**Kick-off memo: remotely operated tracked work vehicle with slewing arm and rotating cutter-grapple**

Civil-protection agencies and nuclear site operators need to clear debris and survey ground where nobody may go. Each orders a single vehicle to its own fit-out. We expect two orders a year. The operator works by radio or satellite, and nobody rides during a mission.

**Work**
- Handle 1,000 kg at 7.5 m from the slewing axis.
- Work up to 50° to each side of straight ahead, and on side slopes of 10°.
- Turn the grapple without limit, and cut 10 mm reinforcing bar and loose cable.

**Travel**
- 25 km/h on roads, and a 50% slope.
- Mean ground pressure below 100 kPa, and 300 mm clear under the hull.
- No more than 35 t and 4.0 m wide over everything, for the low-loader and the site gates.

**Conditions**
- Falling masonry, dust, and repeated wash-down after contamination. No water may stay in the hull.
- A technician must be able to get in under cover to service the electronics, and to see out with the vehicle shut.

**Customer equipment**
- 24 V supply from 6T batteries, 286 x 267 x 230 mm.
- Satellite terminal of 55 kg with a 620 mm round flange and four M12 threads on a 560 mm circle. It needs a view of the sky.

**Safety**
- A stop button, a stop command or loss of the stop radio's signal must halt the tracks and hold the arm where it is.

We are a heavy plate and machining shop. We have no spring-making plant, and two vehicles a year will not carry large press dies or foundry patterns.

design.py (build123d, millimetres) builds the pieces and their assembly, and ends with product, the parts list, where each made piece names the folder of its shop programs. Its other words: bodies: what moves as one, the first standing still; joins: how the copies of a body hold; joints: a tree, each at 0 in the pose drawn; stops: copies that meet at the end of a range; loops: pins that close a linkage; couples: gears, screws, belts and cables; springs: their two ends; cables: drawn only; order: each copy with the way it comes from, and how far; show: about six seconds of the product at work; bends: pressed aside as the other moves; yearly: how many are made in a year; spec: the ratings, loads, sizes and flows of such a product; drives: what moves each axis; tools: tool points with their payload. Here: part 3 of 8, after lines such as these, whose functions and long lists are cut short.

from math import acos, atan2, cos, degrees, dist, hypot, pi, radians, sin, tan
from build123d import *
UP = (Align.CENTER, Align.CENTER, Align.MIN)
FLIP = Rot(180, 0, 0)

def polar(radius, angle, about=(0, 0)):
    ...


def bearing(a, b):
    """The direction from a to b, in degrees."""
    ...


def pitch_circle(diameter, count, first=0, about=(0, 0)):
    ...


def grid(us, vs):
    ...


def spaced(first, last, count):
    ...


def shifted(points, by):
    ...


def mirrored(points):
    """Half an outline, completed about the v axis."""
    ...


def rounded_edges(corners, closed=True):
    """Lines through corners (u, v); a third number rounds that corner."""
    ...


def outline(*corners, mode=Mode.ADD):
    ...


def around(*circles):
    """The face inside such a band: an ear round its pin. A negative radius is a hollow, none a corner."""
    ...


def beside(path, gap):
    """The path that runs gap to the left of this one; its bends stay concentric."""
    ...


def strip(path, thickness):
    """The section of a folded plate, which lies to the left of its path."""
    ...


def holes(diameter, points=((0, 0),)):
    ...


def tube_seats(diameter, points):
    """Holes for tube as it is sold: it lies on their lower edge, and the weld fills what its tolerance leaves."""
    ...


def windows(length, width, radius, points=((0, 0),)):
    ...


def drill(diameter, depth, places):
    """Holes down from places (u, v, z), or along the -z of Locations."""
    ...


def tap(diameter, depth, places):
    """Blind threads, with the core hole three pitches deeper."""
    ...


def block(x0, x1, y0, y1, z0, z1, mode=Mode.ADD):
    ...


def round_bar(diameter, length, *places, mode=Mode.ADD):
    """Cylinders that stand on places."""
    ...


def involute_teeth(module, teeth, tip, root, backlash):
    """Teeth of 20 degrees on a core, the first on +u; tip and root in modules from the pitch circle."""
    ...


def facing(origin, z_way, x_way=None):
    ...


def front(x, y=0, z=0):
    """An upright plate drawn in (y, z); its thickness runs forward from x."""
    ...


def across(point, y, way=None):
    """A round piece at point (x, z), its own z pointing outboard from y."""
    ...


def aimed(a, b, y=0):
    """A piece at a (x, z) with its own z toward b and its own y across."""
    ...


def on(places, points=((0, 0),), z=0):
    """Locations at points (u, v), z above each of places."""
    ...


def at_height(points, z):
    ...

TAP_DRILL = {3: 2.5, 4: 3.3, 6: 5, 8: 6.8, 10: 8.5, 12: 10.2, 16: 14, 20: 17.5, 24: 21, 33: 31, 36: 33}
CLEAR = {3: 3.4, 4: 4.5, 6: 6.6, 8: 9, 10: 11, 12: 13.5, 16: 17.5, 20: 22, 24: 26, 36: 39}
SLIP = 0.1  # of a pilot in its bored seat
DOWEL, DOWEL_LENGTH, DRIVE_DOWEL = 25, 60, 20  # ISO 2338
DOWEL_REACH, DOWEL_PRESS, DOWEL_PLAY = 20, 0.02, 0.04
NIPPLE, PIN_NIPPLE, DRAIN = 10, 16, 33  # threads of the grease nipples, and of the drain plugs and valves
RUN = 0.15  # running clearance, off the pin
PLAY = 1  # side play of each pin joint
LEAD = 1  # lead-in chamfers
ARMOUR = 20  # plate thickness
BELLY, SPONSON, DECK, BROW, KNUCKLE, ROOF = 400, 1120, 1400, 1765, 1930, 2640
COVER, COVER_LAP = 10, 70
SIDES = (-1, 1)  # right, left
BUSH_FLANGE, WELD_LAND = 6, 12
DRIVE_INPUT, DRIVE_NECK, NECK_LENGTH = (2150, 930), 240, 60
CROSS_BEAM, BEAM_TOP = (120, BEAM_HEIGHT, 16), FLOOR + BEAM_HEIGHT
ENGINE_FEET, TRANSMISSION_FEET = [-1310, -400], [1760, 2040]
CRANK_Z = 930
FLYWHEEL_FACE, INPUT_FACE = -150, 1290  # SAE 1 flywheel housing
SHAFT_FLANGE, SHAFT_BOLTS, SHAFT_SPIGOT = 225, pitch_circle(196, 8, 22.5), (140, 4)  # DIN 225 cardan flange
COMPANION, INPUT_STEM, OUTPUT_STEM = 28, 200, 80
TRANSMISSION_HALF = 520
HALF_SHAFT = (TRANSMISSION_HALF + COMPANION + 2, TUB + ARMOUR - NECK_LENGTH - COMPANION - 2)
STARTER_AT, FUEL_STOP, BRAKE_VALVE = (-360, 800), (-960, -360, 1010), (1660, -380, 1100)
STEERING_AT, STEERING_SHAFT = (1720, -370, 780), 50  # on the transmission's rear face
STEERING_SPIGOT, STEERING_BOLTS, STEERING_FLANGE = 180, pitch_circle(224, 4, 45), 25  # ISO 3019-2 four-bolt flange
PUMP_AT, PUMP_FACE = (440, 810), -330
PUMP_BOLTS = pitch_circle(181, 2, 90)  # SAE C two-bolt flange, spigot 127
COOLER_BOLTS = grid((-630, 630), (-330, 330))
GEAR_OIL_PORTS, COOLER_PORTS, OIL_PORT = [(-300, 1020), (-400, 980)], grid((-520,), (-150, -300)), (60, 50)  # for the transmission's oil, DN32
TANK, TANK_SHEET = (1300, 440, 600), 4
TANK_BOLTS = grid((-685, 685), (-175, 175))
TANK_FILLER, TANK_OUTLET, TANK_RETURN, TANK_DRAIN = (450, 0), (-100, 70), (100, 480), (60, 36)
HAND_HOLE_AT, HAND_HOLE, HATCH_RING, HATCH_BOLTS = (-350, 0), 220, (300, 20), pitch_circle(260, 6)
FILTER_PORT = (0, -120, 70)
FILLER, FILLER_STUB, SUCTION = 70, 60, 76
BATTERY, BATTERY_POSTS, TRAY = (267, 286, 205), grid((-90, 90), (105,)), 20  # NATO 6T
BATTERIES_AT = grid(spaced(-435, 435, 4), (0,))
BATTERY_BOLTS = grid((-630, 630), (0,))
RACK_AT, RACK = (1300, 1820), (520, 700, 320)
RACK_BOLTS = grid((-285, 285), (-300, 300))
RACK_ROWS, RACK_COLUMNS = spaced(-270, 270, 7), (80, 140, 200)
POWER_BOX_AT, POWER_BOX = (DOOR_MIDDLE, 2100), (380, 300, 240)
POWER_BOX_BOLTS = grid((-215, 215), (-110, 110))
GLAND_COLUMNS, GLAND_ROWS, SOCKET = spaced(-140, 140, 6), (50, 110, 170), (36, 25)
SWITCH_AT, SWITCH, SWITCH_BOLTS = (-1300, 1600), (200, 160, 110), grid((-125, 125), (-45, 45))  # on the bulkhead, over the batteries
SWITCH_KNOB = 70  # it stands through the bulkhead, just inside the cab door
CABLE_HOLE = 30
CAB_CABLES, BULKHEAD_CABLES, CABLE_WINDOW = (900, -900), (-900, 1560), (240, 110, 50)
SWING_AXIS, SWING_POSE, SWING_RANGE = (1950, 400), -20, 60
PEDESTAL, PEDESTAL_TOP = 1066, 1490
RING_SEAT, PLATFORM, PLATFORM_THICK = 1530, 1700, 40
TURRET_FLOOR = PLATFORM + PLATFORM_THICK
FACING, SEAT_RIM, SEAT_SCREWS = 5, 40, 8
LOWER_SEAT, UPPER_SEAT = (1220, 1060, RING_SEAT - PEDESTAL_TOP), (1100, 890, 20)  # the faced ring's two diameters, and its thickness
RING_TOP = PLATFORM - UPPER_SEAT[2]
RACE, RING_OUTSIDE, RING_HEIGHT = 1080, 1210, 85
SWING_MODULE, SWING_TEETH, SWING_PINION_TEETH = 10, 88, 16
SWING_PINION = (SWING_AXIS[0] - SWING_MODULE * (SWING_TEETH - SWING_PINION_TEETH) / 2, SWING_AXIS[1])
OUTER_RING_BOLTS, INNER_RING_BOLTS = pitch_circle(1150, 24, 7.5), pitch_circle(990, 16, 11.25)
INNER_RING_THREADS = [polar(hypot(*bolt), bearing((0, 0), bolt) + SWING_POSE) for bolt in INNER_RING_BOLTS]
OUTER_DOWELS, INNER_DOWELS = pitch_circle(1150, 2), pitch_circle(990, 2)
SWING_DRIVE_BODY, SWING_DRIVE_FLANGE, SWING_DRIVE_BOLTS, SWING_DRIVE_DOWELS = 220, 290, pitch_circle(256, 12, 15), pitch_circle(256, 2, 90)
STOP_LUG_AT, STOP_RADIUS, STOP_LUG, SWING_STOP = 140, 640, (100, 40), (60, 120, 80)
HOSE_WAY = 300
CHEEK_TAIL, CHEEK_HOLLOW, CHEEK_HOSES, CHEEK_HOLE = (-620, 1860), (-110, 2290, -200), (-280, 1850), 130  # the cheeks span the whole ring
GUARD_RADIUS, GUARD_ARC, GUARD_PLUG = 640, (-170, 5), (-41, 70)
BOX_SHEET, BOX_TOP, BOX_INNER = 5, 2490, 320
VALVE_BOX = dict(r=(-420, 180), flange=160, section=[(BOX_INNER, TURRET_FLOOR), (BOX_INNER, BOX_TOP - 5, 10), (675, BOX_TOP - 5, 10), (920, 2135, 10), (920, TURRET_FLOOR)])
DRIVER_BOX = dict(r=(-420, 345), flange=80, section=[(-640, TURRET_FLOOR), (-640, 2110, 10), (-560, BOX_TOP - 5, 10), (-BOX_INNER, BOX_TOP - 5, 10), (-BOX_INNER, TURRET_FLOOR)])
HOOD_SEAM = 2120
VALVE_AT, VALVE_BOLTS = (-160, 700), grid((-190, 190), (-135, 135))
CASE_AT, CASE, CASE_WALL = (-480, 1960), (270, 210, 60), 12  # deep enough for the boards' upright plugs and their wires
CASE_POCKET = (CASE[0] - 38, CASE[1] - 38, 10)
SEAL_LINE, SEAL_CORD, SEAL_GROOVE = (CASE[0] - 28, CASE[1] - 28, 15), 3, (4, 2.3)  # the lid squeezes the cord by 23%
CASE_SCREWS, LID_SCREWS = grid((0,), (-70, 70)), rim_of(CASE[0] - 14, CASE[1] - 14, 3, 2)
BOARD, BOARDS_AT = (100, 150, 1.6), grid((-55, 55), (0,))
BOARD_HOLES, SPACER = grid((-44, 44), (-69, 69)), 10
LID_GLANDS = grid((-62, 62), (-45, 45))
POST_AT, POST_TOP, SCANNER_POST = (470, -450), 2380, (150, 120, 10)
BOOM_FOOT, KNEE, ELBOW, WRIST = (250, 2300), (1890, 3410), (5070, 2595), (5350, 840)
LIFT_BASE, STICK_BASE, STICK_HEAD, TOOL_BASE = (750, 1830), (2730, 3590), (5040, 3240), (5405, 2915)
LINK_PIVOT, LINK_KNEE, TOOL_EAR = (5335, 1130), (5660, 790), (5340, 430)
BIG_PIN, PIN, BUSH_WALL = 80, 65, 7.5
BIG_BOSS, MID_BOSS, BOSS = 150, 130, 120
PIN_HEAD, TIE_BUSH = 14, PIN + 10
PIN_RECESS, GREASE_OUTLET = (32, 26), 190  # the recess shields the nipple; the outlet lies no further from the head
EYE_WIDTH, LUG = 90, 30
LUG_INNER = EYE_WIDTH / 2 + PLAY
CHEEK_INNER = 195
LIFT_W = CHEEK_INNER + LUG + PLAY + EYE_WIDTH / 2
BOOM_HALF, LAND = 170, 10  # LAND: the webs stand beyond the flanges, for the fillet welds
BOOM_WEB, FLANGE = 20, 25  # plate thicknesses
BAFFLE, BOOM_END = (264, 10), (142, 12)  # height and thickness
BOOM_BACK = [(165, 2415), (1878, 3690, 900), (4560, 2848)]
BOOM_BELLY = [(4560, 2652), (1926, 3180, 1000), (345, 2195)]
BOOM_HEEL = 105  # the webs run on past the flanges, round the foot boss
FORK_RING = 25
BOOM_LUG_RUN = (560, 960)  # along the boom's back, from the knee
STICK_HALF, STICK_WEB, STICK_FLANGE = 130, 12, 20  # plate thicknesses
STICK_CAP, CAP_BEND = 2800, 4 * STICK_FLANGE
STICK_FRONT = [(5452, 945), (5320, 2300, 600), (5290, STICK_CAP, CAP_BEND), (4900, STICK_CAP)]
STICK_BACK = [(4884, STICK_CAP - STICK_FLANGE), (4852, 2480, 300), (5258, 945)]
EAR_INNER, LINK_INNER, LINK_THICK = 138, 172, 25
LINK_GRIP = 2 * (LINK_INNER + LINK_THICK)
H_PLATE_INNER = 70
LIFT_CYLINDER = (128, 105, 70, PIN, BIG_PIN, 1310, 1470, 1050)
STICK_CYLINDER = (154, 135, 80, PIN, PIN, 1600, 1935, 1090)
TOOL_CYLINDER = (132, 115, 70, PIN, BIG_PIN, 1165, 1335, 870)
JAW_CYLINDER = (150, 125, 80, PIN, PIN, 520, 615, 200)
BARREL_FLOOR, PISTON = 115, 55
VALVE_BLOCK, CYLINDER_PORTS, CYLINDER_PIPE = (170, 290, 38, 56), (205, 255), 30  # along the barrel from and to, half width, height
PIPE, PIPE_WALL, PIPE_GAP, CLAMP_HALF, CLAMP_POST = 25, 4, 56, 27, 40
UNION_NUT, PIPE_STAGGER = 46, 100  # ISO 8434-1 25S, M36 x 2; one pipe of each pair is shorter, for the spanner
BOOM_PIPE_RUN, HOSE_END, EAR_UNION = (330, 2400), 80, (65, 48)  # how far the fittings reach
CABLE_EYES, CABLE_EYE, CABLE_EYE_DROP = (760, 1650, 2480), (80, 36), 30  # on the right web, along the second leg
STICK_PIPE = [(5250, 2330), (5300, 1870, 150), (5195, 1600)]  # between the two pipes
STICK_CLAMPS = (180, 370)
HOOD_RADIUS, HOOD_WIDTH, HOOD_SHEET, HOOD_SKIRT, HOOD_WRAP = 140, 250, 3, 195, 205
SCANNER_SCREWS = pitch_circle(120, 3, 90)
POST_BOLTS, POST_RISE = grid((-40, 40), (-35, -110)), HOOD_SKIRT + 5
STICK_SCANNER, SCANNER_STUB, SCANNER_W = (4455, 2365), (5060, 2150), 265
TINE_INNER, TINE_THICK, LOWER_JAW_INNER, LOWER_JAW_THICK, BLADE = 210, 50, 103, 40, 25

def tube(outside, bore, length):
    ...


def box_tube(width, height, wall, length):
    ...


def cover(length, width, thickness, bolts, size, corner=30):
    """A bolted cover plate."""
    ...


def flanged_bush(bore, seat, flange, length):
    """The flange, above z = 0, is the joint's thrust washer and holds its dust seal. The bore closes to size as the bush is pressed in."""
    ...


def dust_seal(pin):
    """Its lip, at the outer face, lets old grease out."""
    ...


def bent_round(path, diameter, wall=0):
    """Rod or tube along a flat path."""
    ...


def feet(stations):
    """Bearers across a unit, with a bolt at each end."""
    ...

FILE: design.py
def make_engine():
    with BuildPart() as p:
        with BuildSketch(Plane.YZ.offset(-1400)):
            outline(*mirrored([(230, BEAM_TOP + 10), (300, 760), (300, 1040), (540, 1280, 30), (380, 1470, 30), (140, 1300)]))
        extrude(amount=1070)
        feet(ENGINE_FEET)
        round_bar(580, 160, front(PUMP_FACE, 0, CRANK_Z))  # flywheel housing
        block(PUMP_FACE, -210, 200, 560, 680, 950)  # power take-off
        round_bar(340, 760, front(-1380, 0, 1455))  # air cleaner
        round_bar(260, 170, front(-560, 0, 1410))  # turbocharger
        round_bar(200, 260, front(-1380, -380, 860))  # alternator
        round_bar(140, 400, front(PUMP_FACE - 400, *STARTER_AT))  # starter
        round_bar(60, 70, across(FUEL_STOP[::2], FUEL_STOP[1], 1))  # fuel shut-off solenoid
        for s in SIDES:
            for x in spaced(-1250, -480, 4):
                with Locations(Pos(x, s * 460, 1375) * Rot(-s * 50, 0, 0)):
                    Box(210, 190, 90)  # rocker covers
        round_bar(481, 61, front(FLYWHEEL_FACE - 80.5, 0, CRANK_Z), mode=Mode.SUBTRACT)
        round_bar(120.2, 160, front(FLYWHEEL_FACE - 240, 0, CRANK_Z), mode=Mode.SUBTRACT)
        round_bar(170, 31, front(FLYWHEEL_FACE - 270.5, 0, CRANK_Z), mode=Mode.SUBTRACT)
        round_bar(127.1, 14, front(PUMP_FACE, *PUMP_AT), mode=Mode.SUBTRACT)
        round_bar(16, 32, *on([front(PUMP_FACE, *PUMP_AT)], PUMP_BOLTS), mode=Mode.SUBTRACT)
    return p.part


def spigot(way):
    """From a flange's face to the axis."""
    r = SHAFT_SPIGOT[0] / 2 - 0.02
    return [(r, 0), (r, way * SHAFT_SPIGOT[1]), (0, way * SHAFT_SPIGOT[1])]


def make_flywheel():
    with BuildPart() as p:
        with BuildSketch(Plane.XZ):
            outline((0, -270), (84, -270), (84, -240), (60, -240), (60, -80), (238, -80), (238, 0), *spigot(1))
        revolve(axis=Axis.Z)
        drill(16, 36, at_height(SHAFT_BOLTS, 0))
    return p.part


def jointed_shaft(length, joint):
    """A recess in each flange centres it on its companion's spigot."""
    r, depth = SHAFT_SPIGOT[0] / 2, SHAFT_SPIGOT[1] + 0.4
    half = [(0, depth), (r, depth), (r, 0), (SHAFT_FLANGE / 2, 0), (SHAFT_FLANGE / 2, 16), (60, 16), (60, 70), (78, 80), (78, joint), (50, joint + 30)]
    with BuildPart() as p:
        with BuildSketch(Plane.XZ):
            outline(*half, *((r, length - z) for r, z in reversed(half)))
        revolve(axis=Axis.Z)
        drill(CLEAR[16], 16, at_height(SHAFT_BOLTS, 16) + at_height(SHAFT_BOLTS, length))
    return p.part


def make_cardan_shaft():
    return jointed_shaft(INPUT_FACE - FLYWHEEL_FACE, 170)


def make_half_shaft():
    """Its two crowned couplings and its sliding spline take up what the welded hull is out of line."""
    return jointed_shaft(HALF_SHAFT[1] - HALF_SHAFT[0], 130)


def companion_flange(stem):
    """A gearbox's shaft end, from the flange's face inward."""
    with BuildPart() as p:
        with BuildSketch(Plane.XZ):
            outline(*spigot(-1)[::-1], (SHAFT_FLANGE / 2, 0), (SHAFT_FLANGE / 2, COMPANION), (50, COMPANION), (50, stem), (74, stem), (74, stem + 30), (0, stem + 30))
        revolve(axis=Axis.Z)
        drill(16, COMPANION, at_height(SHAFT_BOLTS, COMPANION))
    return p.part


def stem_room(stem, place):
    round_bar(100.2, stem, place, mode=Mode.SUBTRACT)
    round_bar(150, 31, place * Pos(0, 0, stem - 0.5), mode=Mode.SUBTRACT)


def make_transmission():
    with BuildPart() as p:
        with BuildSketch(Plane.XZ):
            outline((1720, BEAM_TOP + 10), (2230, BEAM_TOP + 10), (2330, 750, 60), (2330, 1130, 60), (2200, 1260, 60), (1720, 1260, 60))
        extrude(amount=TRANSMISSION_HALF - 40, both=True)
        feet(TRANSMISSION_FEET)
        round_bar(340, 2 * TRANSMISSION_HALF, across(DRIVE_INPUT, -TRANSMISSION_HALF, 1))  # brake housings
        round_bar(440, 130, front(1600, 0, CRANK_Z))  # torque converter
        round_bar(200, 300, front(INPUT_FACE + 30, 0, CRANK_Z))
        round_bar(70, 70, front(*BRAKE_VALVE))  # brake and clutch release valve
        round_bar(*OIL_PORT, *[front(STEERING_AT[0], *port) * FLIP for port in GEAR_OIL_PORTS])  # to and from the cooler
        steering = front(*STEERING_AT) * FLIP
        drill(STEERING_SPIGOT + SLIP, 10, [steering])
        drill(STEERING_SHAFT + 2, 62, [steering])
        drill(16, 32, on([steering], STEERING_BOLTS))
        stem_room(INPUT_STEM, front(INPUT_FACE, 0, CRANK_Z))
        for s in SIDES:
            stem_room(OUTPUT_STEM, across(DRIVE_INPUT, s * HALF_SHAFT[0], -s))
    return p.part


def make_steering_motor():
    """The transmission's own pump feeds it through their common face."""
    with BuildPart() as p:
        Box(200, 200, STEERING_FLANGE, align=UP)
        round_bar(STEERING_SPIGOT, 9, (0, 0, -9))
        round_bar(170, 300)
        drill(STEERING_SHAFT + SLIP, 210, [(0, 0, 200.5)])
        drill(140, 101, [(0, 0, 160.5)])
        drill(CLEAR[16], STEERING_FLANGE, at_height(STEERING_BOLTS, STEERING_FLANGE))
    return p.part


def make_steering_shaft():
    with BuildPart() as p:
        round_bar(STEERING_SHAFT, 260, (0, 0, -60))
        round_bar(138, 100, (0, 0, 60))  # cylinder block
    return p.part


def make_input_flange():
    return companion_flange(INPUT_STEM)


def make_output_flange():
    return companion_flange(OUTPUT_STEM)


def make_drive_input():
    return companion_flange(OUTPUT_STEM)


def make_pump():
    with BuildPart() as p:
        with BuildSketch():
            around((0, -90, 22), (0, 0, 80), (0, 90, 22), (0, 0, 80))
        extrude(amount=20)
        round_bar(127, 12, (0, 0, -12))
        for z in (20, 240):
            block(-100, 100, -66, 66, z + 30, z + 200)
        round_bar(130, 470)
        round_bar(90, 80, (0, 0, 470))  # pilot pump
        drill(CLEAR[16], 20, at_height(PUMP_BOLTS, 20))
    return p.part


def make_cooler():
    with BuildPart() as p:
        block(-655, 655, -380, 380, 0, 10)
        block(-600, 600, -380, 380, 10, 190)
        round_bar(720, 90, (0, 0, 190))
        drill(690, 80, [(0, 0, 280)])
        round_bar(160, 110, (0, 0, 200))  # fan motor
        round_bar(*OIL_PORT, *at_height(COOLER_PORTS, 190))  # the transmission's core
        for blade in range(7):
            with Locations(Rot(0, 0, blade * 360 / 7) * Pos(200, 0, 240) * Rot(30, 0, 0)):
                Box(260, 110, 5)
        drill(CLEAR[16], 10, at_height(COOLER_BOLTS, 10))
    return p.part


def make_tank_floor():
    return cover(TANK[0] + 120, TANK[1] + 24, 6, TANK_BOLTS, 12, 15)


def make_tank_shell():
    length, width, height = TANK
    with BuildPart() as p:
        with BuildSketch():
            strip([(width / 2, 0), (width / 2, height, 16), (-width / 2, height)], TANK_SHEET)
        extrude(amount=length / 2, both=True)
        drill(FILLER, TANK_SHEET, [facing((0, height, TANK_FILLER[0]), (0, 1, 0))])
        drill(HAND_HOLE, TANK_SHEET, [facing((0, height, HAND_HOLE_AT[0]), (0, 1, 0))])
    return p.part


def make_hatch_ring():
    with BuildPart() as p:
        add(tube(HATCH_RING[0], HAND_HOLE, HATCH_RING[1]))
        drill(10, HATCH_RING[1], at_height(HATCH_BOLTS, HATCH_RING[1]))
    return p.part


def make_tank_hatch():
    with BuildPart() as p:
        with BuildSketch():
            Circle(HATCH_RING[0] / 2)
            holes(CLEAR[10], HATCH_BOLTS)
        extrude(amount=COVER)
    return p.part


def make_return_filter():
    """It closes the oil tank's hand hole, at the far end from the outlet; its element comes out at the top."""
    with BuildPart() as p:
        add(make_tank_hatch())
        round_bar(170, 130)
        round_bar(150, 420, (0, 0, -420))
        round_bar(64, 60, facing(FILTER_PORT, (0, 1, 0)))
    return p.part


def make_tank_side():
    with BuildPart() as p:
        with BuildSketch():
            Rectangle(TANK[0], TANK[2] - TANK_SHEET, align=(Align.CENTER, Align.MIN))
        extrude(amount=TANK_SHEET)
    return p.part


def make_tank_end():
    width, height = TANK[1] - 2 * TANK_SHEET, TANK[2] - TANK_SHEET
    with BuildPart() as p:
        with BuildSketch():
            outline((width / 2, 0), (width / 2, height, 12), (-width / 2, height), (-width / 2, 0))
        extrude(amount=TANK_SHEET)
    return p.part


def make_tank_port_end():
    with BuildPart() as p:
        add(make_tank_end())
        drill(SUCTION, TANK_SHEET, [(*TANK_OUTLET, TANK_SHEET)])
        drill(40, TANK_SHEET, at_height([TANK_RETURN, TANK_DRAIN], TANK_SHEET))
    return p.part


def make_drain_boss():
    return tube(60, DRAIN, ARMOUR)


def make_tank_socket():
    return tube(60, 42, 30)


def make_port_reducer():
    return tube(52, 16, 10)


def make_tank_outlet():
    return tube(89, SUCTION + 1, 30)


def make_outlet_reducer():
    return tube(83, 16, 10)


def make_filler_stub():
    return tube(FILLER + 6, FILLER, FILLER_STUB)


def make_filler_cap():
    with BuildPart() as p:
        with BuildSketch(Plane.XZ):
            outline((35, 0), (45, 0), (45, 25), (55, 25), (55, 55, 6), (0, 55), (0, 45), (35, 45))
        revolve(axis=Axis.Z)
    return p.part


def make_battery():
    with BuildPart() as p:
        Box(*BATTERY, align=UP)
        fillet(p.edges().filter_by(Axis.Z), 10)
        round_bar(18, 22, *at_height(BATTERY_POSTS, BATTERY[2]))
    return p.part


def make_battery_tray():
    with BuildPart() as p:
        with BuildSketch():
            RectangleRounded(2 * BATTERY_BOLTS[1][0] + 80, BATTERY[1] + 44, 15)
            windows(BATTERY[0] + 0.6, BATTERY[1] + 0.6, 9, BATTERIES_AT)
            holes(12, BATTERY_BOLTS)
        extrude(amount=TRAY)
    return p.part


def make_battery_strap():
    half, height = BATTERIES_AT[-1][0] + BATTERY[0] / 2 + 10, BATTERY[2] - TRAY
    with BuildPart() as p:
        with BuildSketch():
            strip([(-half - 85, 0), (-half - 5, 0, 13), (-half, height, 8), (half, height, 8), (half + 5, 0, 13), (half + 85, 0)], 5)
        extrude(amount=40, both=True)
        drill(CLEAR[12], 5, [facing((x, 5, 0), (0, 1, 0)) for x, _ in BATTERY_BOLTS])
    return p.part


def footed_case(size, bolts):
    with BuildPart() as p:
        Box(*size, align=UP)
        fillet(p.edges().filter_by(Axis.Z), 15)
        Box(size[0] + 90, size[1] - 30, 8, align=UP)
        drill(CLEAR[12], 8, at_height(bolts, 8))
    return p.part


def make_control_rack():
    with BuildPart() as p:
        add(footed_case(RACK, RACK_BOLTS))
        for v in spaced(-255, 255, 4):  # drive, arm, perception and safety controllers
            block(-225, 225, v - 70, v + 70, RACK[2], RACK[2] + 12)
        round_bar(*SOCKET, *[facing((-RACK[0] / 2, v, depth), (-1, 0, 0)) for v in RACK_ROWS for depth in RACK_COLUMNS])
    return p.part


def make_power_box():
    with BuildPart() as p:
        add(footed_case(POWER_BOX, POWER_BOX_BOLTS))
        round_bar(70, 40, (0, 0, POWER_BOX[2]))  # isolator
        round_bar(*SOCKET, *[facing((u, -POWER_BOX[1] / 2, depth), (0, -1, 0)) for u in GLAND_COLUMNS for depth in GLAND_ROWS])
    return p.part


def make_battery_switch():
    with BuildPart() as p:
        add(footed_case(SWITCH, SWITCH_BOLTS))
        round_bar(SWITCH_KNOB, ARMOUR + 10, (0, 0, -ARMOUR - 10))
        block(-32, 32, -8, 8, -ARMOUR - 45, -ARMOUR - 10)  # grip
    return p.part


# ======================================================================== Turret
def pin_seat(diameter, points):
    """A line-bored hole, with the threads for the pin's head."""
    holes(diameter, points)
    holes(10, [hole for point in points for hole in shifted(head_screws(diameter), point)])


def head_screws(diameter):
    return grid((0,), (-diameter / 2 - 15, diameter / 2 + 15))


def make_pedestal():
    return tube(PEDESTAL, PEDESTAL - 40, PEDESTAL_TOP - DECK)


def faced_seat(outside, inside, thickness, bolt_hole, bolts, dowels, notches=()):
    with BuildPart() as p:
        with BuildSketch():
            Circle(outside / 2)
            holes(inside - 2 * SEAT_RIM)
            for diameter, at in notches:
                holes(diameter, [at])
            holes(CLEAR[6], pitch_circle(inside - SEAT_RIM - 10, SEAT_SCREWS, 180 / SEAT_SCREWS))
            holes(bolt_hole, bolts)
            holes(DOWEL - DOWEL_PRESS, dowels)
        extrude(amount=thickness + FACING)
        with BuildSketch(Plane.XY.offset(thickness)):
            Circle(outside / 2)
            holes(inside)
        extrude(amount=FACING, mode=Mode.SUBTRACT)
    return p.part


def make_ring_seat():
    way_in = (SWING_DRIVE_FLANGE + 10, (SWING_PINION[0] - SWING_AXIS[0], 0))  # the swing drive is lowered past the rim
    return faced_seat(*LOWER_SEAT, 20, OUTER_RING_BOLTS, OUTER_DOWELS, [way_in])


def make_platform_seat():
    return faced_seat(*UPPER_SEAT, CLEAR[20], INNER_RING_BOLTS, INNER_DOWELS)


def outer_race(race, outside, height, bolts, size):
    middle = height / 2
    with BuildPart() as p:
        with BuildSketch(Plane.XZ):
            outline((race / 2 + 0.1, 0), (outside / 2, 0), (outside / 2, height), (race / 2 + 0.1, height), (race / 2 + 0.1, middle + 12), (race / 2 + 12.1, middle), (race / 2 + 0.1, middle - 12))
        revolve(axis=Axis.Z)
        drill(CLEAR[size], height, at_height(bolts, height))
    return p.part


def inner_race(race, height, top, module, teeth, bolts, size):
    middle, pitch = height / 2, module * teeth / 2
    with BuildPart() as p:
        with BuildSketch(Plane.XZ):
            outline((pitch - 2 * module, 8), (race / 2, 8), (race / 2, middle - 12), (race / 2 + 12, middle), (race / 2, middle + 12), (race / 2, top),
                    (pitch + 1.5 * module, top), (pitch + 1.5 * module, height + 5), (pitch - 2 * module, height + 5))
        revolve(axis=Axis.Z)
        extrude(involute_teeth(module, teeth, 1.25, 0.8, -0.04 * module), top, (0, 0, 1), mode=Mode.SUBTRACT)
        drill(size, 2.2 * size, at_height(bolts, top))
    return p.part


def pinion(module, teeth, width, shaft, length):
    """A motor's output: the teeth above z = 0, the shaft and its collar below."""
    with BuildPart() as p:
        extrude(involute_teeth(module, teeth, 1, 1.25, 0.04 * module), width, (0, 0, 1))
        round_bar(shaft, length, (0, 0, -length))
        round_bar(shaft + 20, 20, (0, 0, -length - 20))
    return p.part


def make_slewing_outer_ring():
    with BuildPart() as p:
        add(outer_race(RACE, RING_OUTSIDE, RING_HEIGHT, OUTER_RING_BOLTS, 20))
        drill(DOWEL + DOWEL_PLAY, DOWEL_REACH + 2, at_height(OUTER_DOWELS, DOWEL_REACH + 2))
    return p.part


def make_slewing_inner_ring():
    top = RING_TOP - RING_SEAT
    with BuildPart() as p:
        add(inner_race(RACE, RING_HEIGHT, top, SWING_MODULE, SWING_TEETH, INNER_RING_THREADS, 20))
        drill(DOWEL + DOWEL_PLAY, DOWEL_REACH + 2, on([Rot(0, 0, SWING_POSE)], INNER_DOWELS, top))
    return p.part


def make_swing_drive():
    neck = RING_SEAT + 5 - DECK
    with BuildPart() as p:
        with BuildSketch(Plane.XZ):
            outline((0, -520), (85, -520), (85, -330), (SWING_DRIVE_BODY / 2, -320), (SWING_DRIVE_BODY / 2, 0), (SWING_DRIVE_FLANGE / 2, 0), (SWING_DRIVE_FLANGE / 2, 25), (100, 25), (90, neck),
                    (45.1, neck), (45.1, 20.5), (56, 20.5), (56, -0.5), (0, -0.5))
        revolve(axis=Axis.Z)
        block(-70, 70, -70, 70, -580, -520)  # relief and brake valves
        drill(CLEAR[16], 25, at_height(SWING_DRIVE_BOLTS, 25))
        drill(DRIVE_DOWEL + DOWEL_PLAY, 25, at_height(SWING_DRIVE_DOWELS, 25))
    return p.part


def make_swing_pinion():
    return pinion(SWING_MODULE, SWING_PINION_TEETH, 78, 90, RING_SEAT - DECK - 10)


def make_platform():
    with BuildPart() as p:
        with BuildSketch():
            outline((850, -440, 40), (850, 440, 40), (420, 660, 200), (215, 935, 30), (-435, 935, 30), (-435, 560, 100), (-665, 300, 200), (-665, -300, 200), (-435, -665, 60), (520, -665, 200))
            holes(HOSE_WAY)
            holes(CLEAR[20], INNER_RING_BOLTS)
            holes(DOWEL - DOWEL_PRESS, INNER_DOWELS)
            holes(12, shifted(VALVE_BOLTS, VALVE_AT))
        extrude(amount=PLATFORM_THICK)
    return p.part


def make_stop_lug():
    """It hangs from the platform, and meets a block on the deck at each end of the swing."""
    half = STOP_LUG[0] / 2
    with BuildPart() as p:
        with BuildSketch():
            outline(*mirrored([(half, DECK + 10), (half, DECK + SWING_STOP[2] + 10), (130, PLATFORM)]))
        extrude(amount=STOP_LUG[1])
    return p.part


def make_swing_stop():
    with BuildPart() as p:
        Box(*SWING_STOP, align=UP)
    return p.part


def rolled_strip(radius, first, last, thickness, legs=(0, 0)):
    """The section of a rolled sheet, anticlockwise between two angles, with straight legs."""
    edges, ends = [], []
    for r in (radius, radius + thickness):
        arc = [polar(r, angle) for angle in spaced(first, last, 3)]
        tips = [polar(legs[0], first - 90, arc[0]), polar(legs[1], last + 90, arc[2])]
        edges += [Edge.make_three_point_arc(*arc), *(Edge.make_line(a, b) for a, b, leg in zip(arc[::2], tips, legs) if leg)]
        ends.append(tips)
    add(Face(Wire(edges + [Edge.make_line(a, b) for a, b in zip(*ends)])))


GUARD_PLUG_SEAT = Rot(0, 0, GUARD_PLUG[0]) * front(GUARD_RADIUS + BOX_SHEET, 0, GUARD_PLUG[1])


def make_ring_guard():
    """The slewing ring is greased through its plugged hole."""
    with BuildPart() as p:
        with BuildSketch():
            rolled_strip(GUARD_RADIUS, *GUARD_ARC, BOX_SHEET)
        extrude(amount=PLATFORM - PEDESTAL_TOP)
        drill(50, 2 * BOX_SHEET, [GUARD_PLUG_SEAT])
    return p.part


def make_turret_cheek():
    with BuildPart() as p:
        with BuildSketch():
            around((CHEEK_TAIL[0], TURRET_FLOOR), (LIFT_BASE[0] + 78, TURRET_FLOOR), (*LIFT_BASE, 75), (680, 2060, -140), (*BOOM_FOOT, 125), CHEEK_HOLLOW, CHEEK_TAIL)
            windows(200, 190, 70, [(260, 1980)])
            holes(CHEEK_HOLE, [CHEEK_HOSES])
            holes(PIN, [LIFT_BASE])
            pin_seat(BIG_PIN, [BOOM_FOOT])
        extrude(amount=LUG)
    return p.part


def make_cheek_tie():
    with BuildPart() as p:
        with BuildSketch():
            outline(*mirrored([(CHEEK_INNER, TURRET_FLOOR), (CHEEK_INNER, 2100)]))
            windows(220, 110, 40, [(0, TURRET_FLOOR + 100)])
        extrude(amount=ARMOUR)
    return p.part


def make_rear_tie():
    """It hands the cheeks' pull to the two rearmost bolts."""
    with BuildPart() as p:
        with BuildSketch():
            outline(*mirrored([(CHEEK_INNER, TURRET_FLOOR), (CHEEK_INNER, CHEEK_TAIL[1])]))
        extrude(amount=ARMOUR)
    return p.part


def make_lift_lug():
    with BuildPart() as p:
        with BuildSketch():
            around((LIFT_BASE[0] - 170, TURRET_FLOOR), (LIFT_BASE[0] + 78, TURRET_FLOOR), (*LIFT_BASE, 75))
            pin_seat(PIN, [LIFT_BASE])
        extrude(amount=LUG)
    return p.part


def hood_screws(box):
    """On the end plates' edges, in (w, z): up the outer side and on top."""
    left, right = box["section"][0][0], box["section"][-1][0]
    middle = sum(w for w, z, *_ in box["section"] if z > BOX_TOP - 10) / 2
    outer = (right, (1, 0, 0)) if right > 0 else (left, (-1, 0, 0))
    return [facing((outer[0], z, 0), outer[1]) for z in (1810, 2040)] + [facing((middle, BOX_TOP - 5, 0), (0, 1, 0))]


def box_ends(box):
    return box["r"][0] + 5, box["r"][1] - 5 - ARMOUR


def box_end(box):
    with BuildPart() as p:
        with BuildSketch():
            outline(*box["section"])
        extrude(amount=ARMOUR)
        tap(10, 20, [Pos(0, 0, ARMOUR / 2) * screw for screw in hood_screws(box)])
    return p.part


def box_hood(box):
    """Outer wall and top, with a flange turned down on the side of the boom."""
    path = [(w, BOX_TOP - box["flange"]) if abs(w) == BOX_INNER and z == TURRET_FLOOR else (w, z, *radius) for w, z, *radius in box["section"]]
    with BuildPart() as p:
        with BuildSketch(Plane.XY.offset(box["r"][0])):
            strip(path, BOX_SHEET)
        extrude(amount=box["r"][1] - box["r"][0])
        drill(CLEAR[10], BOX_SHEET, [Pos(0, 0, r + ARMOUR / 2) * screw * Pos(0, 0, BOX_SHEET) for r in box_ends(box) for screw in hood_screws(box)])
    return p.part


def make_driver_box_wall():
    """Cables pass through the notch in its lower edge."""
    back, ahead = box_ends(DRIVER_BOX)
    with BuildPart() as p:
        with BuildSketch():
            outline((back + ARMOUR, TURRET_FLOOR), (-340, TURRET_FLOOR), (-340, TURRET_FLOOR + 380, 20), (-60, TURRET_FLOOR + 380, 20), (-60, TURRET_FLOOR), (ahead, TURRET_FLOOR),
                    (ahead, BOX_TOP - 20), (back + ARMOUR, BOX_TOP - 20))
        extrude(amount=BOX_SHEET)
    return p.part


def make_valve_box_end():
    return box_end(VALVE_BOX)


def make_driver_box_front():
    return box_end(DRIVER_BOX)


def make_driver_box_back():
    with BuildPart() as p:
        add(box_end(DRIVER_BOX))
        drill(8, ARMOUR, at_height(shifted(CASE_SCREWS, CASE_AT), ARMOUR))
    return p.part


def make_valve_hood():
    return box_hood(VALVE_BOX)


def make_hood_lip():
    """It closes the front of the valve hood, over the box's end plate."""
    section = VALVE_BOX["section"]
    with BuildPart() as p:
        with BuildSketch():
            outline((section[0][0], HOOD_SEAM), *section[1:-1], (section[-1][0], HOOD_SEAM))
        extrude(amount=BOX_SHEET)
    return p.part


def make_driver_hood():
    return box_hood(DRIVER_BOX)


def make_main_valve():
    with BuildPart() as p:
        Box(430, 310, 20, align=UP)
        for x in spaced(-180, 180, 7):  # inlet and six spool sections
            block(x - 29, x + 29, -100, 100, 20, 300)
            round_bar(44, 340, facing((x, -170, 220), (0, 1, 0)))  # pilot solenoids
            round_bar(46, 30, (x, -45, 300), (x, 45, 300))  # work ports, G1
        block(-200, 200, -80, 80, 20, 280)
        drill(CLEAR[12], 20, at_height(VALVE_BOLTS, 20))
    return p.part


def make_driver_case():
    height = CASE[2]
    with BuildPart() as p:
        Box(*CASE, align=UP)
        with BuildSketch(Plane.XY.offset(CASE_WALL)):
            RectangleRounded(*CASE_POCKET)
        extrude(amount=height, mode=Mode.SUBTRACT)
        with BuildSketch(Plane.XY.offset(height)):
            for way, mode in ((1, Mode.ADD), (-1, Mode.SUBTRACT)):
                RectangleRounded(SEAL_LINE[0] + way * SEAL_GROOVE[0], SEAL_LINE[1] + way * SEAL_GROOVE[0], SEAL_LINE[2] + way * SEAL_GROOVE[0] / 2, mode=mode)
        extrude(amount=-SEAL_GROOVE[1], mode=Mode.SUBTRACT)
        drill(CLEAR[8], CASE_WALL, at_height(CASE_SCREWS, CASE_WALL))
        tap(3, 7, at_height([hole for at in BOARDS_AT for hole in shifted(BOARD_HOLES, at)], CASE_WALL))
        tap(4, 12, at_height(LID_SCREWS, height))
    return p.part


def make_case_lid():
    with BuildPart() as p:
        add(cover(*CASE[:2], 4, LID_SCREWS, 4, 2))
        drill(20.5, 4, at_height(LID_GLANDS, 4))
    return p.part


def make_lid_seal():
    u, v, radius = SEAL_LINE[0] / 2, SEAL_LINE[1] / 2, SEAL_LINE[2]
    line = Wire(rounded_edges(mirrored([(u, -v, radius), (u, v, radius)])))
    with BuildPart() as p:
        with BuildSketch(Plane(line @ 0, z_dir=line % 0)):
            Circle(SEAL_CORD / 2)
        sweep(path=line)
    return p.part


def make_sealing_washer():
    return tube(14, 8.7, 1)


def grommet_for(hole, plate, bore):
    """Its head lies on z = 0."""
    r = hole / 2 + 0.05
    with BuildPart() as p:
        with BuildSketch(Plane.XZ):
            outline((bore / 2, -plate - 3), (r + 2.5, -plate - 3), (r + 2.5, -plate), (r, -plate), (r, 0), (r + 4, 0), (r + 1, 5), (bore / 2, 5))
        revolve(axis=Axis.Z)
    return p.part


def make_cable_grommet():
    return grommet_for(20.5, 4, 11)

# In the hull's grommets the room round the cables is potted with sealant, which is left out
def make_hull_grommet():
    return grommet_for(CABLE_HOLE, ARMOUR, CABLE_HOLE - 6)


def make_wide_grommet():
    return grommet_for(2 * CABLE_HOLE, ARMOUR, 2 * CABLE_HOLE - 6)


def make_window_grommet():
    length, width, radius = CABLE_WINDOW
    with BuildPart() as p:
        for beyond, bottom, height in ((2.5, -ARMOUR - 3, 3), (0.05, -ARMOUR, ARMOUR), (4, 0, 5)):
            with BuildSketch(Plane.XY.offset(bottom)):
                RectangleRounded(length + 2 * beyond, width + 2 * beyond, radius + beyond)
                windows(length - 8, width - 8, radius - 4)
            extrude(amount=height)
    return p.part


def make_board_spacer():
    with BuildPart() as p:
        with BuildSketch():
            RegularPolygon(2.75, 6, major_radius=False)
        extrude(amount=SPACER)
        round_bar(3, 6, (0, 0, -6))
        drill(3, 7, [(0, 0, SPACER)])
    return p.part


def make_valve_driver_board():
    """Its lamp is for servicing, with the lid off."""
    with BuildPart() as p:
        with BuildSketch():
            Rectangle(*BOARD[:2])
            holes(3.2, BOARD_HOLES)
        extrude(amount=BOARD[2])
    return p.part


def make_scanner_post():
    height = POST_TOP - TURRET_FLOOR
    with BuildPart() as p:
        add(box_tube(*SCANNER_POST, height))
        drill(10, SCANNER_POST[2], [facing((r, SCANNER_POST[1] / 2, height / 2 + z), (0, 1, 0)) for r, z in POST_BOLTS])
    return p.part


# ======================================================================== Pins, bushes and cylinders
def flanged_pin(diameter, grip):
    """The head, above z = 0, is screwed to the fork. Grease runs from the nipple in its recess to an outlet between the bushes."""
    r, head, floor, outlet = (diameter - RUN) / 2, diameter / 2 + 26, PIN_HEAD - PIN_RECESS[1], min(grip / 2, GREASE_OUTLET)
    with BuildPart() as p:
        with BuildSketch(Plane.XZ):
            outline((0, -grip), (r - 2, -grip), (r, 4 - grip), (r, 0), (head, 0), (head, PIN_HEAD - 2), (head - 2, PIN_HEAD), (0, PIN_HEAD))
        revolve(axis=Axis.Z)
        drill(CLEAR[10], PIN_HEAD, at_height(head_screws(diameter), PIN_HEAD))
        drill(*PIN_RECESS, [(0, 0, PIN_HEAD)])
        drill(PIN_NIPPLE, 12, [(0, 0, floor)])
        drill(TAP_DRILL[PIN_NIPPLE], floor + outlet + 10, [(0, 0, floor)])
        drill(5, r, [front(r, 0, -outlet)])
    return p.part


def make_boom_pin():
    return flanged_pin(BIG_PIN, 2 * (CHEEK_INNER + LUG))


def make_eye_pin():
    return flanged_pin(PIN, 2 * (LUG_INNER + LUG))


def make_head_pin():
    return flanged_pin(PIN, 2 * STICK_HALF)


def make_tool_pin():
    return flanged_pin(PIN, 2 * (EAR_INNER + LUG))


def capped_pin(diameter):
    with BuildPart() as p:
        add(flanged_pin(diameter, LINK_GRIP))
        tap(16, 24, [Pos(0, 0, -LINK_GRIP) * FLIP])
    return p.part


def make_link_pin():
    return capped_pin(PIN)


def make_knuckle_pin():
    """Its grease way runs right through, to an outlet in each of the H link's two bushes; the cap's bolt closes it."""
    r = (BIG_PIN - RUN) / 2
    with BuildPart() as p:
        add(capped_pin(BIG_PIN))
        drill(TAP_DRILL[PIN_NIPPLE], LINK_GRIP, [(0, 0, 0)])
        drill(5, r, [front(r, 0, s * 120 - LINK_GRIP / 2) for s in SIDES])
    return p.part


def make_crank_pin():
    return flanged_pin(PIN, 2 * (LOWER_JAW_INNER + LOWER_JAW_THICK))


def pin_cap(diameter):
    """Screwed to the pin and to the far plate, it ties the two plates together."""
    with BuildPart() as p:
        with BuildSketch():
            Circle(diameter / 2 + 26)
            holes(CLEAR[16])
            holes(CLEAR[10], head_screws(diameter))
        extrude(amount=10)
    return p.part


def make_pin_cap():
    return pin_cap(PIN)


def make_knuckle_cap():
    return pin_cap(BIG_PIN)


KNEE_PIN_HALF, KNEE_CAP_SCREWS = LIFT_W + EYE_WIDTH / 2 + PLAY, grid((0,), (-20, 20))


def make_knee_pin():
    r = (BIG_PIN - RUN) / 2
    with BuildPart() as p:
        with BuildSketch(Plane.XZ):
            outline((0, -KNEE_PIN_HALF), (r - 2, -KNEE_PIN_HALF), (r, 4 - KNEE_PIN_HALF), (r, KNEE_PIN_HALF - 4), (r - 2, KNEE_PIN_HALF), (0, KNEE_PIN_HALF))
        revolve(axis=Axis.Z)
        tap(12, 24, on([Pos(), FLIP], KNEE_CAP_SCREWS, KNEE_PIN_HALF))
    return p.part


def make_knee_cap():
    with BuildPart() as p:
        with BuildSketch():
            Circle(62)
            holes(CLEAR[12], KNEE_CAP_SCREWS)
        extrude(amount=12)
    return p.part


def make_boom_bush():
    return flanged_bush(BIG_PIN, BIG_PIN + 2 * BUSH_WALL, 130, 80)


def make_pin_bush():
    return flanged_bush(PIN, PIN + 2 * BUSH_WALL, 110, 60)


def make_boom_seal():
    return dust_seal(BIG_PIN)


def make_pin_seal():
    return dust_seal(PIN)


def boss(outside, bore, length):
    """Thick tube about z = 0."""
    with BuildPart() as p:
        with BuildSketch(Plane.XZ):
            outline((bore / 2 + LEAD, -length / 2), (outside / 2, -length / 2), (outside / 2, length / 2), (bore / 2 + LEAD, length / 2), (bore / 2, length / 2 - LEAD), (bore / 2, LEAD - length / 2))
        revolve(axis=Axis.Z)
    return p.part


def inside(fork):
    """Half the length of the boss that runs in a fork of this inner half width."""
    return fork - PLAY - BUSH_FLANGE


def make_foot_boss():
    return boss(BIG_BOSS, BIG_PIN + 2 * BUSH_WALL, 2 * inside(CHEEK_INNER))


def make_knee_boss():
    with BuildPart() as p:
        add(boss(BIG_BOSS, BIG_PIN, 2 * (CHEEK_INNER + LUG)))
        drill(16, BIG_BOSS / 2, [facing((0, BIG_BOSS / 2, BOOM_HALF + 32), (0, 1, 0))])
    return p.part


def make_elbow_boss():
    return boss(BIG_BOSS, BIG_PIN + 2 * BUSH_WALL, 2 * inside(BOOM_HALF))


def make_wrist_boss():
    return boss(BOSS, PIN + 2 * BUSH_WALL, 2 * inside(EAR_INNER))


def make_pivot_boss():
    return boss(BOSS, PIN + 2 * BUSH_WALL, 2 * inside(LINK_INNER))


def make_link_boss():
    return boss(MID_BOSS, BIG_PIN + 2 * BUSH_WALL, inside(LINK_INNER) - LUG_INNER)


def make_spacer_boss():
    return boss(MID_BOSS, PIN, LINK_INNER - LUG_INNER)


def eye(pin):
    """A cylinder's eye about the y axis; its own bush, seals and nipple stay undrawn."""
    round_bar(pin + 56, EYE_WIDTH, facing((0, -EYE_WIDTH / 2, 0), (0, 1, 0)))


def barrel(outside, bore, rod, pin, _, reach, shortest, stroke, plumbing=None, far_port=False):
    """Its valve and pipe lie so many degrees round from +x; a far port lies opposite."""
    r, gland, stop = outside / 2, outside / 2 + 14, BARREL_FLOOR + PISTON + stroke
    with BuildPart() as p:
        with BuildSketch(Plane.XZ):
            outline((0, 30), (40, 30), (40, 90), (r, 100), (r, reach - 210), (gland, reach - 200), (gland, reach - 60), (rod / 2 + 16, reach - 60), (rod / 2 + 16, reach),
                    (rod / 2 + 0.05, reach), (rod / 2 + 0.05, stop), (bore / 2, stop), (bore / 2, BARREL_FLOOR), (0, BARREL_FLOOR))
        revolve(axis=Axis.Z)
        eye(pin)
        round_bar(16, 14, *at_height(pitch_circle(2 * gland - 20, 10), reach - 60))  # gland screws
        if plumbing:
            first, last, half, height = VALVE_BLOCK
            with Locations(Rot(0, 0, plumbing)):
                block(r - 14, r + height, -half, half, first, last)  # load-holding valve
                block(r - 8, r + 42, -22, 22, reach - 265, reach - 215)
                round_bar(CYLINDER_PIPE, reach - 265 - last, (r + 22, 0, last))  # pipe to the rod side
                with BuildSketch(Plane.XY.offset(last + 120)):
                    around((0, 0, r + 5), (*polar(r + 22, plumbing), CYLINDER_PIPE / 2 + 5))
                extrude(amount=30)  # the pipe's band
                if far_port:
                    round_bar(56, 70, front(-r - height, 0, CYLINDER_PORTS[0]))
            drill(bore, PISTON + stroke, [(0, 0, stop)])
        round_bar(pin, EYE_WIDTH, facing((0, -EYE_WIDTH / 2, 0), (0, 1, 0)), mode=Mode.SUBTRACT)
    return p.part


def piston_rod(outside, bore, rod, _, pin, reach, shortest, stroke):
    """Its eye is the origin."""
    foot = BARREL_FLOOR - shortest
    with BuildPart() as p:
        with BuildSketch(Plane.XZ):
            outline((0, foot), (bore / 2 - 0.05, foot), (bore / 2 - 0.05, foot + PISTON), (rod / 2, foot + PISTON), (rod / 2, -30), (0, -30))
        revolve(axis=Axis.Z)
        eye(pin)
        round_bar(pin, EYE_WIDTH, facing((0, -EYE_WIDTH / 2, 0), (0, 1, 0)), mode=Mode.SUBTRACT)
    return p.part


def make_lift_barrel():
    return barrel(*LIFT_CYLINDER, 180)


def make_lift_rod():
    return piston_rod(*LIFT_CYLINDER)


def make_stick_barrel():
    return barrel(*STICK_CYLINDER, 90, far_port=True)


def make_stick_rod():
    return piston_rod(*STICK_CYLINDER)


def make_tool_barrel():
    return barrel(*TOOL_CYLINDER, 90, far_port=True)


def make_tool_rod():
    return piston_rod(*TOOL_CYLINDER)


def make_jaw_barrel():
    return barrel(*JAW_CYLINDER)


def make_jaw_rod():
    return piston_rod(*JAW_CYLINDER)


# ======================================================================== Boom
def on_back(leg, run, rise=0):
    """A point on the outside of the boom's back, and that leg's direction."""
    way = bearing(BOOM_BACK[leg], BOOM_BACK[leg + 1])
    return polar(rise, way + 90, polar(run, way, BOOM_BACK[leg])), way


def back_seat(leg, run, w):
    point, way = on_back(leg, run)
    return aimed(point, polar(1, way + 90, point), w)


def make_boom_web():
    back, belly = beside(BOOM_BACK, LAND), beside(BOOM_BELLY, LAND)
    with BuildPart() as p:
        with BuildSketch():
            outline((*polar(BOOM_HEEL, 217, back[0]), 105), *back[1:], *belly[:2], (*polar(BOOM_HEEL, 212, belly[2]), 105))
            tube_seats(BIG_BOSS, [BOOM_FOOT, KNEE])
        extrude(amount=BOOM_WEB)
    return p.part


def make_boom_back():
    with BuildPart() as p:
        with BuildSketch():
            strip(BOOM_BACK[::-1], FLANGE)
        extrude(amount=BOOM_HALF - BOOM_WEB, both=True)
    return p.part


def make_boom_belly():
    with BuildPart() as p:
        with BuildSketch():
            strip(BOOM_BELLY[::-1], FLANGE)
        extrude(amount=BOOM_HALF - BOOM_WEB, both=True)
    return p.part


def make_boom_baffle():
    with BuildPart() as p:
        with BuildSketch():
            RectangleRounded(2 * (BOOM_HALF - BOOM_WEB), BAFFLE[0], 25)
            holes(100)
        extrude(amount=BAFFLE[1])
    return p.part


def make_lug_bearer():
    """One under each end of the stick cylinder's lugs takes their load to the webs."""
    with BuildPart() as p:
        with BuildSketch():
            outline(*[(depth, w, 15) for w, depth in mirrored([(BOOM_HALF - BOOM_WEB, FLANGE + 200), (BOOM_HALF - BOOM_WEB, FLANGE)])])
        extrude(amount=ARMOUR)
    return p.part


def make_boom_end():
    with BuildPart() as p:
        with BuildSketch():
            RectangleRounded(2 * (BOOM_HALF - BOOM_WEB), BOOM_END[0], 20)
            holes(30)
        extrude(amount=BOOM_END[1])
    return p.part


def make_boom_fork():
    with BuildPart() as p:
        with BuildSketch():
            around((4360, 2720, 25), (*ELBOW, 135), (4760, 2700, 150), (4360, 2880, 25))
            holes(BIG_PIN, [ELBOW])
        extrude(amount=LUG)
    return p.part


def make_fork_ring():
    with BuildPart() as p:
        with BuildSketch():
            Circle(110)
            pin_seat(BIG_PIN, [(0, 0)])
        extrude(amount=FORK_RING)
    return p.part


def make_boom_lug():
    with BuildPart() as p:
        with BuildSketch():
            around(*(on_back(1, run)[0] for run in BOOM_LUG_RUN), (*STICK_BASE, 72))
            pin_seat(PIN, [STICK_BASE])
        extrude(amount=LUG)
    return p.part


PIPE_RISE = CLAMP_POST + CLAMP_HALF
BOOM_PIPE = [on_back(0, BOOM_PIPE_RUN[0], PIPE_RISE)[0], beside(BOOM_BACK, PIPE_RISE)[1], on_back(1, BOOM_PIPE_RUN[1], PIPE_RISE)[0]]


def beyond(path, run):
    """The points so far beyond the two ends of a pipe."""
    return [polar(run, bearing(path[1], end), end) for end in path[::2]]


def staggered(path):
    first, last = beyond(path, -PIPE_STAGGER)
    return [first, path[1], last]


SHORT_BOOM_PIPE = staggered(BOOM_PIPE)
LONG_STICK_PIPE, SHORT_STICK_PIPE = beside(STICK_PIPE, PIPE_GAP / 2), staggered(beside(STICK_PIPE, -PIPE_GAP / 2))


def make_clamp_post():
    with BuildPart() as p:
        Box(30, 20, CLAMP_POST, align=UP)
        tap(8, 16, [(0, 0, CLAMP_POST)])
    return p.part


def make_boom_pipe():
    return bent_round(BOOM_PIPE, PIPE, PIPE_WALL)


def make_short_boom_pipe():
    return bent_round(SHORT_BOOM_PIPE, PIPE, PIPE_WALL)


def make_clamp_half():
    """DIN 3015-3 twin clamp."""
    with BuildPart() as p:
        Box(30, 2 * PIPE_GAP - 6, CLAMP_HALF - 0.3, align=UP)
        round_bar(PIPE, 30, *[front(-15, w, CLAMP_HALF) for w in (-PIPE_GAP / 2, PIPE_GAP / 2)], mode=Mode.SUBTRACT)
        drill(8.4, CLAMP_HALF, [(0, 0, CLAMP_HALF)])
    return p.part


def make_hose_end():
    """Its nut and cutting ring grip the pipe, below z = 0; its ferrule is swaged on the hose."""
    with BuildPart() as p:
        with BuildSketch(Plane.XY.offset(-20)):
            RegularPolygon(UNION_NUT / 2, 6, major_radius=False)
        extrude(amount=27)
        round_bar(36, 12)
        with BuildSketch(Plane.XY.offset(12)):
            RegularPolygon(20.5, 6, major_radius=False)
        extrude(amount=14)
        round_bar(34, HOSE_END - 26, (0, 0, 26))
        drill(PIPE, HOSE_END + 20, [(0, 0, HOSE_END)])
    return p.part


def make_cable_eye():
    """The arm's cable runs through it."""
    diameter, height = CABLE_EYE
    with BuildPart() as p:
        round_bar(diameter, height)
        drill(18, diameter, [front(diameter / 2, 0, height / 2)])
    return p.part


def make_boom_pad():
    """A welded pad for a lamp or camera."""
    with BuildPart() as p:
        with BuildSketch():
            RectangleRounded(150, 90, 10)
            holes(10, PAD_BOLTS)
        extrude(amount=ARMOUR)
    return p.part


PAD_BOLTS = grid((-55, 55), (0,))


def padded_unit(length, height, width, lens):
    with BuildPart() as p:
        Box(140, 60, 8, align=UP)
        round_bar(40, 30)
        with Locations((0, 0, 30)):
            Box(length, height, width, align=UP)
        fillet(p.edges().filter_by(Axis.X).group_by(Axis.Z)[-1], 15)
        drill(lens, 6, [front(length / 2, 0, 30 + width / 2)])
        drill(CLEAR[10], 8, at_height(PAD_BOLTS, 8))
    return p.part


def make_work_lamp():
    return padded_unit(80, 150, 150, 125)


def make_boom_camera():
    return padded_unit(80, 120, 90, 50)


# ======================================================================== Stick and linkage
def stick_clamp_points():
    return [polar(run, bearing(*STICK_PIPE[:2]), STICK_PIPE[0]) for run in STICK_CLAMPS]


def make_stick_web():
    nose, back = beside(STICK_FRONT, -LAND), beside(STICK_BACK, -LAND)
    with BuildPart() as p:
        with BuildSketch():
            outline((5235, 745, 90), (5482, 745, 90), nose[1], (5272, 3240, 40), (4945, 3350, 95), (4915, 3030, 300), (4868, 2850, 300), back[1], (*back[2], 200))
            tube_seats(BIG_BOSS, [ELBOW])
            tube_seats(BOSS, [WRIST, LINK_PIVOT])
            pin_seat(PIN, [STICK_HEAD])
        extrude(amount=STICK_WEB)
    return p.part


def make_stick_front():
    with BuildPart() as p:
        with BuildSketch():
            strip(STICK_FRONT, STICK_FLANGE)
        extrude(amount=STICK_HALF - STICK_WEB, both=True)
    return p.part


def make_stick_back():
    with BuildPart() as p:
        with BuildSketch():
            strip(STICK_BACK, STICK_FLANGE)
        extrude(amount=STICK_HALF - STICK_WEB, both=True)
    return p.part


def make_stick_lug():
    """Its heel hands the tool cylinder's thrust to the stick's front plate."""
    corner, bend_centre = STICK_FRONT[2][:2], beside(STICK_FRONT, CAP_BEND)[2][:2]
    heel = polar(300, bearing(corner, STICK_FRONT[1]), corner)
    with BuildPart() as p:
        with BuildSketch():
            around((4930, STICK_CAP), (*bend_centre, -CAP_BEND), heel, (heel[0] + 20, heel[1]), (5385, 2805, -40), (*TOOL_BASE, 70), (5255, 3200, 40), (*STICK_HEAD, 72))
            holes(PIN, [STICK_HEAD])
            pin_seat(PIN, [TOOL_BASE])
        extrude(amount=LUG)
    return p.part


def make_stick_duct():
    """A channel over the tool's cable."""
    with BuildPart() as p:
        with BuildSketch():
            strip([(-35, 0), (-35, 15, 3), (35, 15, 3), (35, 0)], 2)
        extrude(amount=500, both=True)
    return p.part


def make_stick_pipe():
    return bent_round(LONG_STICK_PIPE, PIPE, PIPE_WALL)


def make_short_stick_pipe():
    return bent_round(SHORT_STICK_PIPE, PIPE, PIPE_WALL)


def make_side_link():
    way, middle = bearing(LINK_PIVOT, LINK_KNEE), [(a + b) / 2 for a, b in zip(LINK_PIVOT, LINK_KNEE)]
    with BuildPart() as p:
        with BuildSketch():
            around((*LINK_PIVOT, 64), (*polar(20, way + 90, middle), 95), (*LINK_KNEE, 74), (*polar(430, way + 90, middle), -400))
            pin_seat(PIN, [LINK_PIVOT])
            pin_seat(BIG_PIN, [LINK_KNEE])
        extrude(amount=LINK_THICK)
    return p.part


def make_h_link_plate():
    with BuildPart() as p:
        with BuildSketch():
            middle, way = [(a + b) / 2 for a, b in zip(TOOL_EAR, LINK_KNEE)], bearing(TOOL_EAR, LINK_KNEE)
            around((*TOOL_EAR, 76), (*polar(450, way - 90, middle), -400), (*LINK_KNEE, 81), (*polar(450, way + 90, middle), -400))
            tube_seats(BOSS, [TOOL_EAR])
            tube_seats(MID_BOSS, [LINK_KNEE])
        extrude(amount=LINK_THICK)
    return p.part


def make_h_link_web():
    with BuildPart() as p:
        with BuildSketch():
            Rectangle(2 * H_PLATE_INNER, 200)
        extrude(amount=ARMOUR)
    return p.part


def make_scanner_hood():
    with BuildPart() as p:
        with BuildSketch():
            rolled_strip(HOOD_RADIUS, 0, HOOD_WRAP, HOOD_SHEET, (HOOD_SKIRT, HOOD_LEG))
        extrude(amount=HOOD_WIDTH)
    return p.part


HOOD_LEG = (HOOD_SKIRT + HOOD_RADIUS * sin(radians(HOOD_WRAP))) / -cos(radians(HOOD_WRAP))
HOOD_TOE = polar(HOOD_LEG, HOOD_WRAP + 90, polar(HOOD_RADIUS, HOOD_WRAP))


def make_hood_end():
    with BuildPart() as p:
        with BuildSketch():
            around((HOOD_RADIUS, -HOOD_SKIRT), (0, 0, HOOD_RADIUS), HOOD_TOE)
        extrude(amount=HOOD_SHEET)
    return p.part


def scanner_bracket(*reach, bolts=()):
    with BuildPart() as p:
        with BuildSketch():
            around((HOOD_RADIUS + 8, -HOOD_SKIRT), (0, 0, HOOD_RADIUS + 8), (HOOD_TOE[0] - 9, HOOD_TOE[1]))
            around(*reach)
            holes(CLEAR[8], SCANNER_SCREWS)
            holes(CABLE_HOLE)
            if bolts:
                holes(CLEAR[10], bolts)
        extrude(amount=COVER)
    return p.part


def make_stick_scanner_bracket():
    return scanner_bracket((0, 0, 60), (SCANNER_STUB[0] - STICK_SCANNER[0], SCANNER_STUB[1] - STICK_SCANNER[1], 55))
